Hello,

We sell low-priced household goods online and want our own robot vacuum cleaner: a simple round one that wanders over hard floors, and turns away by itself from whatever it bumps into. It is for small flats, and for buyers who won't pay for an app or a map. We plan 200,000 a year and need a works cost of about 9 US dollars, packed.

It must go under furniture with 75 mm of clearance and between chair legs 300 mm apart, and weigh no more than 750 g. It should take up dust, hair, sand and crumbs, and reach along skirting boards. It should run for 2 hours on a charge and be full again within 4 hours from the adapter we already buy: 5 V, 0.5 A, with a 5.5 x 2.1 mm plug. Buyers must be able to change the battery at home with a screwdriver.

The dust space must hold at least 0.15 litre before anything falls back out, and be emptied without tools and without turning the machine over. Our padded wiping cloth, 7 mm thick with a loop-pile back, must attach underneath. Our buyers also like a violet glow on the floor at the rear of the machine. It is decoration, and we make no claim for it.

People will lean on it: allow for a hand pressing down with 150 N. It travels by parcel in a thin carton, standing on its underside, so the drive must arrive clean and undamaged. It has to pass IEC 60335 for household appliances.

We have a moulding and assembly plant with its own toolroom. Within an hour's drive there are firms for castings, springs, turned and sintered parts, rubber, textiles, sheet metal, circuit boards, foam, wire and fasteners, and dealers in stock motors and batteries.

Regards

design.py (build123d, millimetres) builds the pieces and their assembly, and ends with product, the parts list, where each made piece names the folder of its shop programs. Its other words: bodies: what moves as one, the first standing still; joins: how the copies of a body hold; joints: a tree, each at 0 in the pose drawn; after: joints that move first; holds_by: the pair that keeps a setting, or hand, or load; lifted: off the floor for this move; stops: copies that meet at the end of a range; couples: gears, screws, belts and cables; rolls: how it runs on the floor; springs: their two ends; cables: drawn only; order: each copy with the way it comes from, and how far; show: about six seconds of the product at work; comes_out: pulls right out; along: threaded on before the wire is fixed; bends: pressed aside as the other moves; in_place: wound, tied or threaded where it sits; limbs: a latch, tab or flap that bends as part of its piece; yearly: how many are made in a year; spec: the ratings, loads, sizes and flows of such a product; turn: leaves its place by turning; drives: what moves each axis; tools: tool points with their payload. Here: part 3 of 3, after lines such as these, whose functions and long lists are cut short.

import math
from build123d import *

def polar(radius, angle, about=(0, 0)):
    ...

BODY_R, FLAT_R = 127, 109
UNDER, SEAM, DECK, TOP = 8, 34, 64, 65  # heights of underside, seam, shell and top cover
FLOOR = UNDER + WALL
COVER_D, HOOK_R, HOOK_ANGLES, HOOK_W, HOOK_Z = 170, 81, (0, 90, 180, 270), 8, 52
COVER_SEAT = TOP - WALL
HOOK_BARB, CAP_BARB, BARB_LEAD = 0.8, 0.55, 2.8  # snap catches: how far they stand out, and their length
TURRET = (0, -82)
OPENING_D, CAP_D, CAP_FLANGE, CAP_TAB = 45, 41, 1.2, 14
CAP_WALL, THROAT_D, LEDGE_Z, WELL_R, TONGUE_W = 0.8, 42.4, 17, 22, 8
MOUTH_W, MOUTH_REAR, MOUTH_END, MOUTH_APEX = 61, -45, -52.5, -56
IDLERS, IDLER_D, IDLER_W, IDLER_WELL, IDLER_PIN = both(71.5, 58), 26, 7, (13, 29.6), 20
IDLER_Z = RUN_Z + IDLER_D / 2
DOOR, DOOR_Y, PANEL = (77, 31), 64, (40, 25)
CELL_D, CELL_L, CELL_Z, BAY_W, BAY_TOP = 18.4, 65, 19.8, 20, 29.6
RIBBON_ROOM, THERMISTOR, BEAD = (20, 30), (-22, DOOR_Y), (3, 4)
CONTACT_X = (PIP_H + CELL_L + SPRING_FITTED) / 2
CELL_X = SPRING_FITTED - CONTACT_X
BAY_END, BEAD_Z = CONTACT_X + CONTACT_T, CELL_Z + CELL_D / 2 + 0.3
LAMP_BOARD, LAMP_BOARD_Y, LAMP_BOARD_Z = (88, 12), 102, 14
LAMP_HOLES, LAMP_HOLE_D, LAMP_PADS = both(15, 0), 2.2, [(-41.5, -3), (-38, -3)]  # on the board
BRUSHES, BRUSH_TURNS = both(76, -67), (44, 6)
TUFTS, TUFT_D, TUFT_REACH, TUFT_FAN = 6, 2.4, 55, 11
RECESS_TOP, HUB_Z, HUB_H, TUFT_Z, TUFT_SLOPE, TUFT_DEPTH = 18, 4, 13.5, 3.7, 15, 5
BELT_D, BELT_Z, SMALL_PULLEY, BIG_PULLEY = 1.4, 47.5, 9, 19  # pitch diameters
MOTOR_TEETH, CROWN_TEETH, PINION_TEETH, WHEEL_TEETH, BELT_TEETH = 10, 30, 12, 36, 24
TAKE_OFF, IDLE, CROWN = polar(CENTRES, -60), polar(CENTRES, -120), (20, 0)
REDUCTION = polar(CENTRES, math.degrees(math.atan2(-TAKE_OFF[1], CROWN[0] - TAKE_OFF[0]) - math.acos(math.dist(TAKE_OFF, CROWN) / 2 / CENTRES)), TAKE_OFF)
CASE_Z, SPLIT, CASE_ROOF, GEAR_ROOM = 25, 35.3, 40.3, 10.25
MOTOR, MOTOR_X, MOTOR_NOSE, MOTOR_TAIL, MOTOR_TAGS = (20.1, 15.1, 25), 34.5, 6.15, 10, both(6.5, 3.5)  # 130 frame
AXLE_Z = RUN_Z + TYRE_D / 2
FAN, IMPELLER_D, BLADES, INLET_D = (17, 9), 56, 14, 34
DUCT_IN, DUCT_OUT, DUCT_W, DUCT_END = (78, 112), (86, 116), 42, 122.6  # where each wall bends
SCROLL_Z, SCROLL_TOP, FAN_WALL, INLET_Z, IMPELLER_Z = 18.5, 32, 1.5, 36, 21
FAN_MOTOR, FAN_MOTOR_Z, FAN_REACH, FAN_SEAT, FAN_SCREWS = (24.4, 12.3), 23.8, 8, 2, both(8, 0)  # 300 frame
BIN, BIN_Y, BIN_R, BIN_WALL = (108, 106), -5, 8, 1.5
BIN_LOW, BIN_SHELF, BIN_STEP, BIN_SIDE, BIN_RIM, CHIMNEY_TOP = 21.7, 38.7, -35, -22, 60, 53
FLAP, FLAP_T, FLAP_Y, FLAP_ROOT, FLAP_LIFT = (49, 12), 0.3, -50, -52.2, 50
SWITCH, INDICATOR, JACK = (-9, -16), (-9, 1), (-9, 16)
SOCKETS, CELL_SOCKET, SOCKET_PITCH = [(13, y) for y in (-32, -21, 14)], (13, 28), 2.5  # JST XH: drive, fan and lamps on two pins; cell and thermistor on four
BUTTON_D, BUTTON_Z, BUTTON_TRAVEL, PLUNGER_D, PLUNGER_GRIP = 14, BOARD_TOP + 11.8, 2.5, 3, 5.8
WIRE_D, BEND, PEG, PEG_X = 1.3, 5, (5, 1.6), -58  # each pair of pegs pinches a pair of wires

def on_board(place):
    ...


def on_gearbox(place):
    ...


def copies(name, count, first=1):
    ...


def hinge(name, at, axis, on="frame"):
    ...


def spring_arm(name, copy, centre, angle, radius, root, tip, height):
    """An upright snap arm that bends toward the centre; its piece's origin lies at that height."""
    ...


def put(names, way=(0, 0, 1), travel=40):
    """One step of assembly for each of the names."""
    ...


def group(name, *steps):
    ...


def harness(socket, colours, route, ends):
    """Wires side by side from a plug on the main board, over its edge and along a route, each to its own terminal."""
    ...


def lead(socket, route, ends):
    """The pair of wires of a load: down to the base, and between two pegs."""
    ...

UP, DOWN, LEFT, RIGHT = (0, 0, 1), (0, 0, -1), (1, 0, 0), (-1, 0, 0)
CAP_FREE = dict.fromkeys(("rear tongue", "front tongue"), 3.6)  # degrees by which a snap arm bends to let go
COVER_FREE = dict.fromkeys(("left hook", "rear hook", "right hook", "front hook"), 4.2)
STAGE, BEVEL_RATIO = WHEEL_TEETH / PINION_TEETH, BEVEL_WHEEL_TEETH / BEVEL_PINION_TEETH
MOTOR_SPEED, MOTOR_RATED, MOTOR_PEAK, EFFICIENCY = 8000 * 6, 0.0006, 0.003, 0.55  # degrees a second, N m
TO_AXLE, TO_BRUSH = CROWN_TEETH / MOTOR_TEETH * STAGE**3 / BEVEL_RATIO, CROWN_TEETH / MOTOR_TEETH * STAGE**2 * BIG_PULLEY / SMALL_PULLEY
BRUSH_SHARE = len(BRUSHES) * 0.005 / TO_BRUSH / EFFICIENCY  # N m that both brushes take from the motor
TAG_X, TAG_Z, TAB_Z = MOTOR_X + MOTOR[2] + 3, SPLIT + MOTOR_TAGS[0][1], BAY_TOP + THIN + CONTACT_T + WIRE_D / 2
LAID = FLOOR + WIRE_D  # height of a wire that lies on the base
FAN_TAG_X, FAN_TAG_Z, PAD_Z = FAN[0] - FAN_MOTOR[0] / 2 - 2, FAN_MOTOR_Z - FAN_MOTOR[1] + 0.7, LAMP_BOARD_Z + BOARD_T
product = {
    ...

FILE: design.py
    "joins": [
        *[[pin, "Base-1", "snap"] for pin in copies("Idler pin", 2)],  # forced past short lips, not past spring arms
        *[[patch, "Base-1", "glue"] for patch in copies("Hook patch", 2)],
        *[[pin, "Gearbox case-1", "press"] for pin in copies("Gear pin", 2)],
        ["Motor pinion-1", "Drive motor shaft-1", "press"],
        *[[gear, "Take-off shaft-1", "press"] for gear in ("Take-off gear-1", "Belt gear-1")],
        *[[gear, "Vertical shaft-1", "press"] for gear in ("Output gear-1", "Bevel wheel-1")],
        *[[part, "Axle-1", "press"] for part in ("Bevel pinion-1", *copies("Drive wheel", 2))],
        *[[f"Tyre-{k}", f"Drive wheel-{k}", "press"] for k in (1, 2)],
        *[[bush, "Base-1", "press"] for bush in copies("Brush bush", 4)],  # a loose one stays captive between the tower and the pulley or the shaft's collar
        *[[f"Brush pulley-{k}", f"Brush shaft-{k}", "press"] for k in (1, 2)],
        *[[f"Brush hub-{k}", f"Brush shaft-{k}", "snap"] for k in (1, 2)],
        *[[f"Tuft-{k + 1}", f"Brush hub-{k // TUFTS + 1}", "press"] for k in range(2 * TUFTS)],  # each folded tuft is anchored by a wire staple
        ["Impeller-1", "Fan motor shaft-1", "press"],
        ["Fan seal-1", "Fan cover-1", "glue"],
        ["Mouth seal-1", "Bin-1", "glue"],
        ["Filter-1", "Filter frame-1", "glue"],
        ["Filter-1", "Bin-1", "press"],  # lifts off by its frame for cleaning
        ["Inlet flap-1", "Bin-1", "glue"],
        ["Bin lid-1", "Bin-1", "snap"],
        ["Pull ribbon-1", "Base-1", "glue"],
        *[[contact, "Base-1", "stake"] for contact in copies("Cell contact", 2)],  # its tab is folded over the bay's roof
        ["Thermistor-1", "Base-1", "glue"],  # potted in its hole, over the cell
        ["Cell spring-1", "Cell contact-2", "solder"],
        *[[lamp, "Lamp board-1", "solder"] for lamp in copies("Lamp", 6)],
        *[[part, "Main board-1", "solder"] for part in ("Switch-1", "Charging socket-1", "Indicator-1", "Cell socket-1", *copies("Socket", len(SOCKETS)))],
        *[[f"Plug-{k}", f"Socket-{k}", "press"] for k in range(1, len(SOCKETS) + 1)],  # held by the contacts and a friction lock
        ["Cell plug-1", "Cell socket-1", "press"],
        ["Power button-1", "Switch plunger-1", "rests"],
    ],
    "joints": [
        hinge("swivel", (*TURRET, CASE_Z), UP),
        hinge("drive axle", (*TURRET, AXLE_Z), LEFT, on="swivel"),
        hinge("vertical shaft", (*TURRET, CASE_ROOF), UP),
        hinge("take-off", (*on_gearbox(TAKE_OFF), SPLIT), UP),
        hinge("reduction", (*on_gearbox(REDUCTION), SPLIT), UP),
        hinge("crown", (*on_gearbox(CROWN), SPLIT), UP),
        hinge("drive rotor", (MOTOR_X, TURRET[1], SPLIT), LEFT),
        hinge("idle gear", (*on_gearbox(IDLE), BELT_Z), UP),
        hinge("left brush", (*BRUSHES[0], RECESS_TOP), UP),
        hinge("right brush", (*BRUSHES[1], RECESS_TOP), UP),
        hinge("fan", (*FAN, FAN_MOTOR_Z), UP),
        hinge("left idler", (*IDLERS[0], IDLER_Z), LEFT),
        hinge("right idler", (*IDLERS[1], IDLER_Z), LEFT),
        {"name": "button", "type": "slide", "on": "frame", "moves": "button", "at": (*on_board(SWITCH), BUTTON_Z), "axis": DOWN, "range": [0, BUTTON_TRAVEL], "holds_by": ["Switch-1", "Switch plunger-1"]},
        {"name": "front cap", "type": "slide", "on": "frame", "moves": "front cap", "at": (*TURRET, UNDER), "axis": DOWN, "range": [0, 20],
         "comes_out": True, "lifted": True, "holds_by": ["Front cap-1", "Base-1"], "after": CAP_FREE},
        {"name": "top cover", "type": "slide", "on": "frame", "moves": "top cover", "at": (0, 0, COVER_SEAT), "axis": UP, "range": [0, 60],
         "comes_out": True, "holds_by": "hand", "after": COVER_FREE},
        {"name": "bin", "type": "slide", "on": "frame", "moves": "bin", "at": (0, BIN_Y, BIN_RIM), "axis": UP, "range": [0, 48],
         "comes_out": True, "holds_by": "hand", "after": {**COVER_FREE, "top cover": 60}},
    ],
    "limbs": [
        *[spring_arm(name, "Front cap-1", TURRET, angle, THROAT_D / 2 - 0.6, UNDER + CAP_FLANGE + 0.1, LEDGE_Z + BARB_LEAD, 0) for name, angle in zip(CAP_FREE, (90, 270))],
        *[spring_arm(name, "Top cover-1", (0, 0), angle, HOOK_R - 0.6, COVER_SEAT - 0.1, HOOK_Z - BARB_LEAD, COVER_SEAT) for name, angle in zip(COVER_FREE, HOOK_ANGLES)],
        {"name": "flap", "of": "Inlet flap-1", "box": [(-FLAP[0], FLAP_ROOT - FLAP_Y, -1), (FLAP[0], FLAP[1], 1)], "at": (0, FLAP_ROOT, CHIMNEY_TOP + FLAP_T / 2), "axis": LEFT, "range": [0, FLAP_LIFT]},
    ],
    "stops": [
        {"joint": "button", "at": BUTTON_TRAVEL, "between": ["Switch plunger-1", "Switch-1"]},
        {"joint": "top cover", "at": 0, "between": ["Top cover-1", "Upper shell-1"]},
        {"joint": "bin", "at": 0, "between": ["Bin-1", "Upper shell-1"]},
    ],
    "couples": [
        # The bevel pair is a differential: the vertical shaft turns by half the axle's angle plus the swivel's; only the axle's share is coupled
        {"follows": "vertical shaft", "drive": "drive axle", "ratio": 1 / BEVEL_RATIO, "between": ["Bevel wheel-1", "Bevel pinion-1"]},
        {"follows": "take-off", "drive": "vertical shaft", "ratio": -STAGE, "between": ["Take-off gear-1", "Output gear-1"]},
        {"follows": "reduction", "drive": "take-off", "ratio": -STAGE, "between": ["Reduction gear-1", "Take-off gear-1"]},
        {"follows": "crown", "drive": "reduction", "ratio": -STAGE, "between": ["Crown gear-1", "Reduction gear-1"]},
        {"follows": "drive rotor", "drive": "crown", "ratio": -CROWN_TEETH / MOTOR_TEETH, "between": ["Motor pinion-1", "Crown gear-1"]},
        {"follows": "idle gear", "drive": "take-off", "ratio": -1, "between": ["Idle gear-1", "Belt gear-1"]},
        {"follows": "left brush", "drive": "take-off", "between": ["Brush pulley-1", "Belt gear-1"], "belt": "Belt-1"},
        {"follows": "right brush", "drive": "idle gear", "between": ["Brush pulley-2", "Idle gear-1"], "belt": "Belt-2"},
    ],
    "springs": [{"copy": "Cell spring-1", "from": ["frame", (-CONTACT_X, DOOR_Y, CELL_Z)], "to": ["frame", (CELL_X, DOOR_Y, CELL_Z)]}],
    "bends": [[tuft, "Scraper-1"] for tuft in copies("Tuft", 2 * TUFTS)],
    "rolls": {"along": [0, -1, 0], "wheels": [["drive axle", *copies("Tyre", 2)], ["left idler", "Idler wheel-1"], ["right idler", "Idler wheel-2"]], "driven_by": "drive axle"},
    "drives": [
        # The same motor turns the swivel through the bevel pair, with twice the axle's torque, and both brushes through the belts; the axle is rated with what they leave
        {"joint": "drive axle", "by": ["Drive motor-1", "Drive motor shaft-1"], "rated": round((MOTOR_RATED - BRUSH_SHARE) * TO_AXLE * EFFICIENCY, 3),
         "peak": round((MOTOR_PEAK - BRUSH_SHARE) * TO_AXLE * EFFICIENCY, 3), "speed": round(MOTOR_SPEED / TO_AXLE)},
        {"joint": "fan", "by": ["Fan motor-1", "Fan motor shaft-1"], "rated": 0.001, "peak": 0.0035, "speed": 9000 * 6},
    ],
    "tools": [{"on": "Bin-1", "at": (0, BIN_STEP, BIN_SHELF), "payload_kg": 0.05}],

    # Rails: 5 V 0.5 A from the charging socket, through a diode and an over-voltage switch, to the charger. 3.7 V from the cell (1800 mAh) through a 1.5 A
    # resettable fuse, the reverse-cell switch and the protector to the power switch, 0.75 A running and 2.6 A at most with both motors stalled.
    # The power switch is the stop, and cuts all three loads; so do a cell under 2.9 V and a plug in the charging socket.
    # Socket 1: drive motor, 0.28 A, 1.1 A stalled, behind a resettable fuse that holds 0.35 A and trips at 0.7 A.
    # Socket 2: fan motor, 0.43 A, 1.4 A stalled, behind one that holds 0.5 A and trips at 1 A. Socket 3: lamp board, up to 0.07 A.
    # Cell socket: the cell, and the thermistor on it for the charger. All wires stay in the base, so that the shell lifts right off.
    "cables": [
        *lead(SOCKETS[0], [(-48, -29, LAID), (-38, -19, LAID), (-25, -14, LAID), (4, -14, LAID), (16, -14, LAID), (28, -16, LAID), (40, -25, LAID), (48, -33, 12), (57, -41, 17), (62, -51, 25), (65, -63, 34)],
              [[(TAG_X + reach, TURRET[1] + y + 6, TAG_Z - 1), (TAG_X, TURRET[1] + y, TAG_Z)] for y, reach in ((MOTOR_TAGS[0][0], 1), (-MOTOR_TAGS[0][0], 3))]),
        *lead(SOCKETS[1], [(-49, -18, LAID), (-40, -4, LAID), (-32, 5, LAID), (-26, 7, LAID), (-17, 7, LAID)], [[(FAN_TAG_X - 10, FAN[1] + y, FAN_TAG_Z), (FAN_TAG_X, FAN[1] + y, FAN_TAG_Z)] for y in (-2, 2)]),
        *lead(SOCKETS[2], [(-50, 17, LAID), (-47, 27, LAID), (-48, 44, LAID), (-49, 58, LAID), (-49, 70, 13), (-45, 83, 20)],
              [[(x - 2, LAMP_BOARD_Y + y - 8, PAD_Z + 7), (x - 0.5, LAMP_BOARD_Y + y - 2.5, PAD_Z + 5), (x, LAMP_BOARD_Y + y, PAD_Z)] for x, y in LAMP_PADS[::-1]]),
        *harness(CELL_SOCKET, ("red", "black", "white", "white"), [(-66, 30, 45), (-62, 38, 39), (-60, 48, 36), (-54, 57, 35)],
                 [[(-44, 57, 33.5), (0, 58, 33), (CONTACT_X - 12, DOOR_Y, TAB_Z + 0.3), (CONTACT_X - 3, DOOR_Y, TAB_Z)],
                  [(-47, 61, 33.5), (-BAY_END - 2, DOOR_Y - 0.5, TAB_Z + 0.3), (3 - CONTACT_X, DOOR_Y, TAB_Z)],
                  *[[(THERMISTOR[0] + x, DOOR_Y + y, BEAD_Z + BEAD[1] + z) for x, z in ((-22, 4), (-8, 8), (-2, 5), (0, 0))] for y in (-WIRE_D / 2, WIRE_D / 2)]]),
    ],
    "order": [
        *group("motor", put([["Drive motor-1", "Drive motor shaft-1"]]), put("Motor pinion-1", RIGHT, 10)),
        *group("output", put("Vertical shaft-1"), put("Output gear-1")),
        *group("take-off", put("Take-off shaft-1"), put("Take-off gear-1", DOWN)),
        *group("left wheel", put("Drive wheel-1"), put("Tyre-1", LEFT, 10)),
        *group("right wheel", put("Drive wheel-2"), put("Tyre-2", RIGHT, 10)),
        *group("wheel set", put("Axle-1"), put(["Bevel pinion-1", "@right wheel"], RIGHT), put("@left wheel", LEFT)),
        *group("drive unit", put(["Gearbox case-1", copies("Gear pin", 2), "@output", "@take-off", "Reduction gear-1", "@motor", "Crown gear-1", "Gearbox cover-1", copies("Gearbox screw", 3)]),
               put(["Belt gear-1", "Idle gear-1", "Washer-1", "Stud screw-1"]), put(["Turret-1", "Bevel wheel-1", "@wheel set", "Turret cover-1", copies("Turret screw", 2)], DOWN)),
        *[step for k in (0, 1) for step in group(f"brush {k + 1}", put(f"Brush hub-{k + 1}"), *[
            put(f"Tuft-{TUFTS * k + n + 1}", (*polar(1, BRUSH_TURNS[k] + 360 / TUFTS * n), -math.tan(math.radians(TUFT_SLOPE))), 10) for n in range(TUFTS)])],
        *group("fan", put("Fan housing-1"), put([["Fan motor-1", "Fan motor shaft-1"]], DOWN), put([copies("Motor screw", 2), "Impeller-1"])),
        *group("lamps", put("Lamp board-1"), put([copies("Lamp", 6)], DOWN)),
        *group("sprung contact", put("Cell contact-2"), put("Cell spring-1", LEFT, 10)),
        *group("board", put(["Main board-1", ["Switch-1", "Switch plunger-1"], ["Charging socket-1", "Indicator-1", "Cell socket-1", *copies("Socket", len(SOCKETS))]])),
        *group("filter", put("Filter frame-1"), put("Filter-1", DOWN)),
        *group("bin", put("Bin-1"), put("Mouth seal-1", DOWN), put(["Inlet flap-1", "@filter", "Bin lid-1"])),
        *[step for k in (1, 2) for step in group(f"idler {k}", put(f"Idler wheel-{k}"), put(f"Idler pin-{k}", LEFT))],
        *put("Base-1"),
        *put([copies("Brush bush", 2, 3), "@idler 1", "@idler 2", "Cell contact-1", "@sprung contact", "Pull ribbon-1"], DOWN),
        *put([copies("Brush bush", 2), "Thermistor-1", "Suction mouth-1", "Scraper-1", "Scraper clamp-1", copies("Clamp screw", 3), "@drive unit", copies("Mounting screw", 3)], UP, 60),
        *[step for k in (1, 2) for step in put(f"Brush shaft-{k}", DOWN, 60) + put(f"Brush pulley-{k}")],
        *[{"put": [belt], "in_place": "wound"} for belt in copies("Belt", 2)],  # stretched 11% over both pulleys
        *put(["@lamps", copies("Lamp board screw", 2), "@fan", "Fan cover-1", copies("Fan screw", 4), "Fan seal-1", "Exhaust grille-1"], UP, 60),
        *put(["@board", copies("Main board screw", 2), [*copies("Plug", len(SOCKETS)), "Cell plug-1"], "Power button-1", "Upper shell-1"], UP, 60),
        *put([copies("Shell screw", 6), "Cell-1"], DOWN, 50),
        {"put": ["Battery door-1"], "turn": {"at": (0, DOOR_Y - DOOR[1] / 2, FLOOR), "axis": LEFT, "angle": -20}, "path": [(0, 1.6, -0.5), (0, 0, -20)]},
        *put("Door screw-1", DOWN),
        *put(["@bin", "Top cover-1"], UP, 60),
        *put(["@brush 1", "@brush 2", copies("Hook patch", 2), "Front cap-1"], DOWN),
    ],
    "show": [
        {"move": CAP_FREE, "seconds": 0.1},
        {"move": {"front cap": 20}, "seconds": 0.5},
        {"move": {"button": BUTTON_TRAVEL}, "seconds": 0.3},
        {"light": True, "seconds": 0.1},
        {"move": {"flap": FLAP_LIFT, "fan": 360}, "seconds": 0.2},
        {"move": {"drive axle": 1440, "fan": 7200}, "seconds": 2.5, "steady": True},
        {"move": {"swivel": 360, "drive axle": 1440 + 360 * BEVEL_RATIO, "fan": 10800}, "seconds": 1.2, "steady": True},
        {"move": {"drive axle": 3240, "fan": 16200}, "seconds": 1.9, "steady": True},
    ],
    "spec": {
        "grams": 625,
        "size": [None, 2 * BODY_R, TOP],
        "volts": 3.7,
        "watts": 2.8,
        "run_hours": 2,
        "loads": [{"on": "Upper shell-1", "newtons": 150, "way": DOWN}],  # a hand leaning on it
        "flows": [{"of": "air", "bar": 0.004, "in": (0, (MOUTH_REAR + MOUTH_APEX) / 2, UNDER), "out": (0, DUCT_END - 2, (SCROLL_Z + SCROLL_TOP) / 2), "open": {"flap": FLAP_LIFT}}],
    },
}
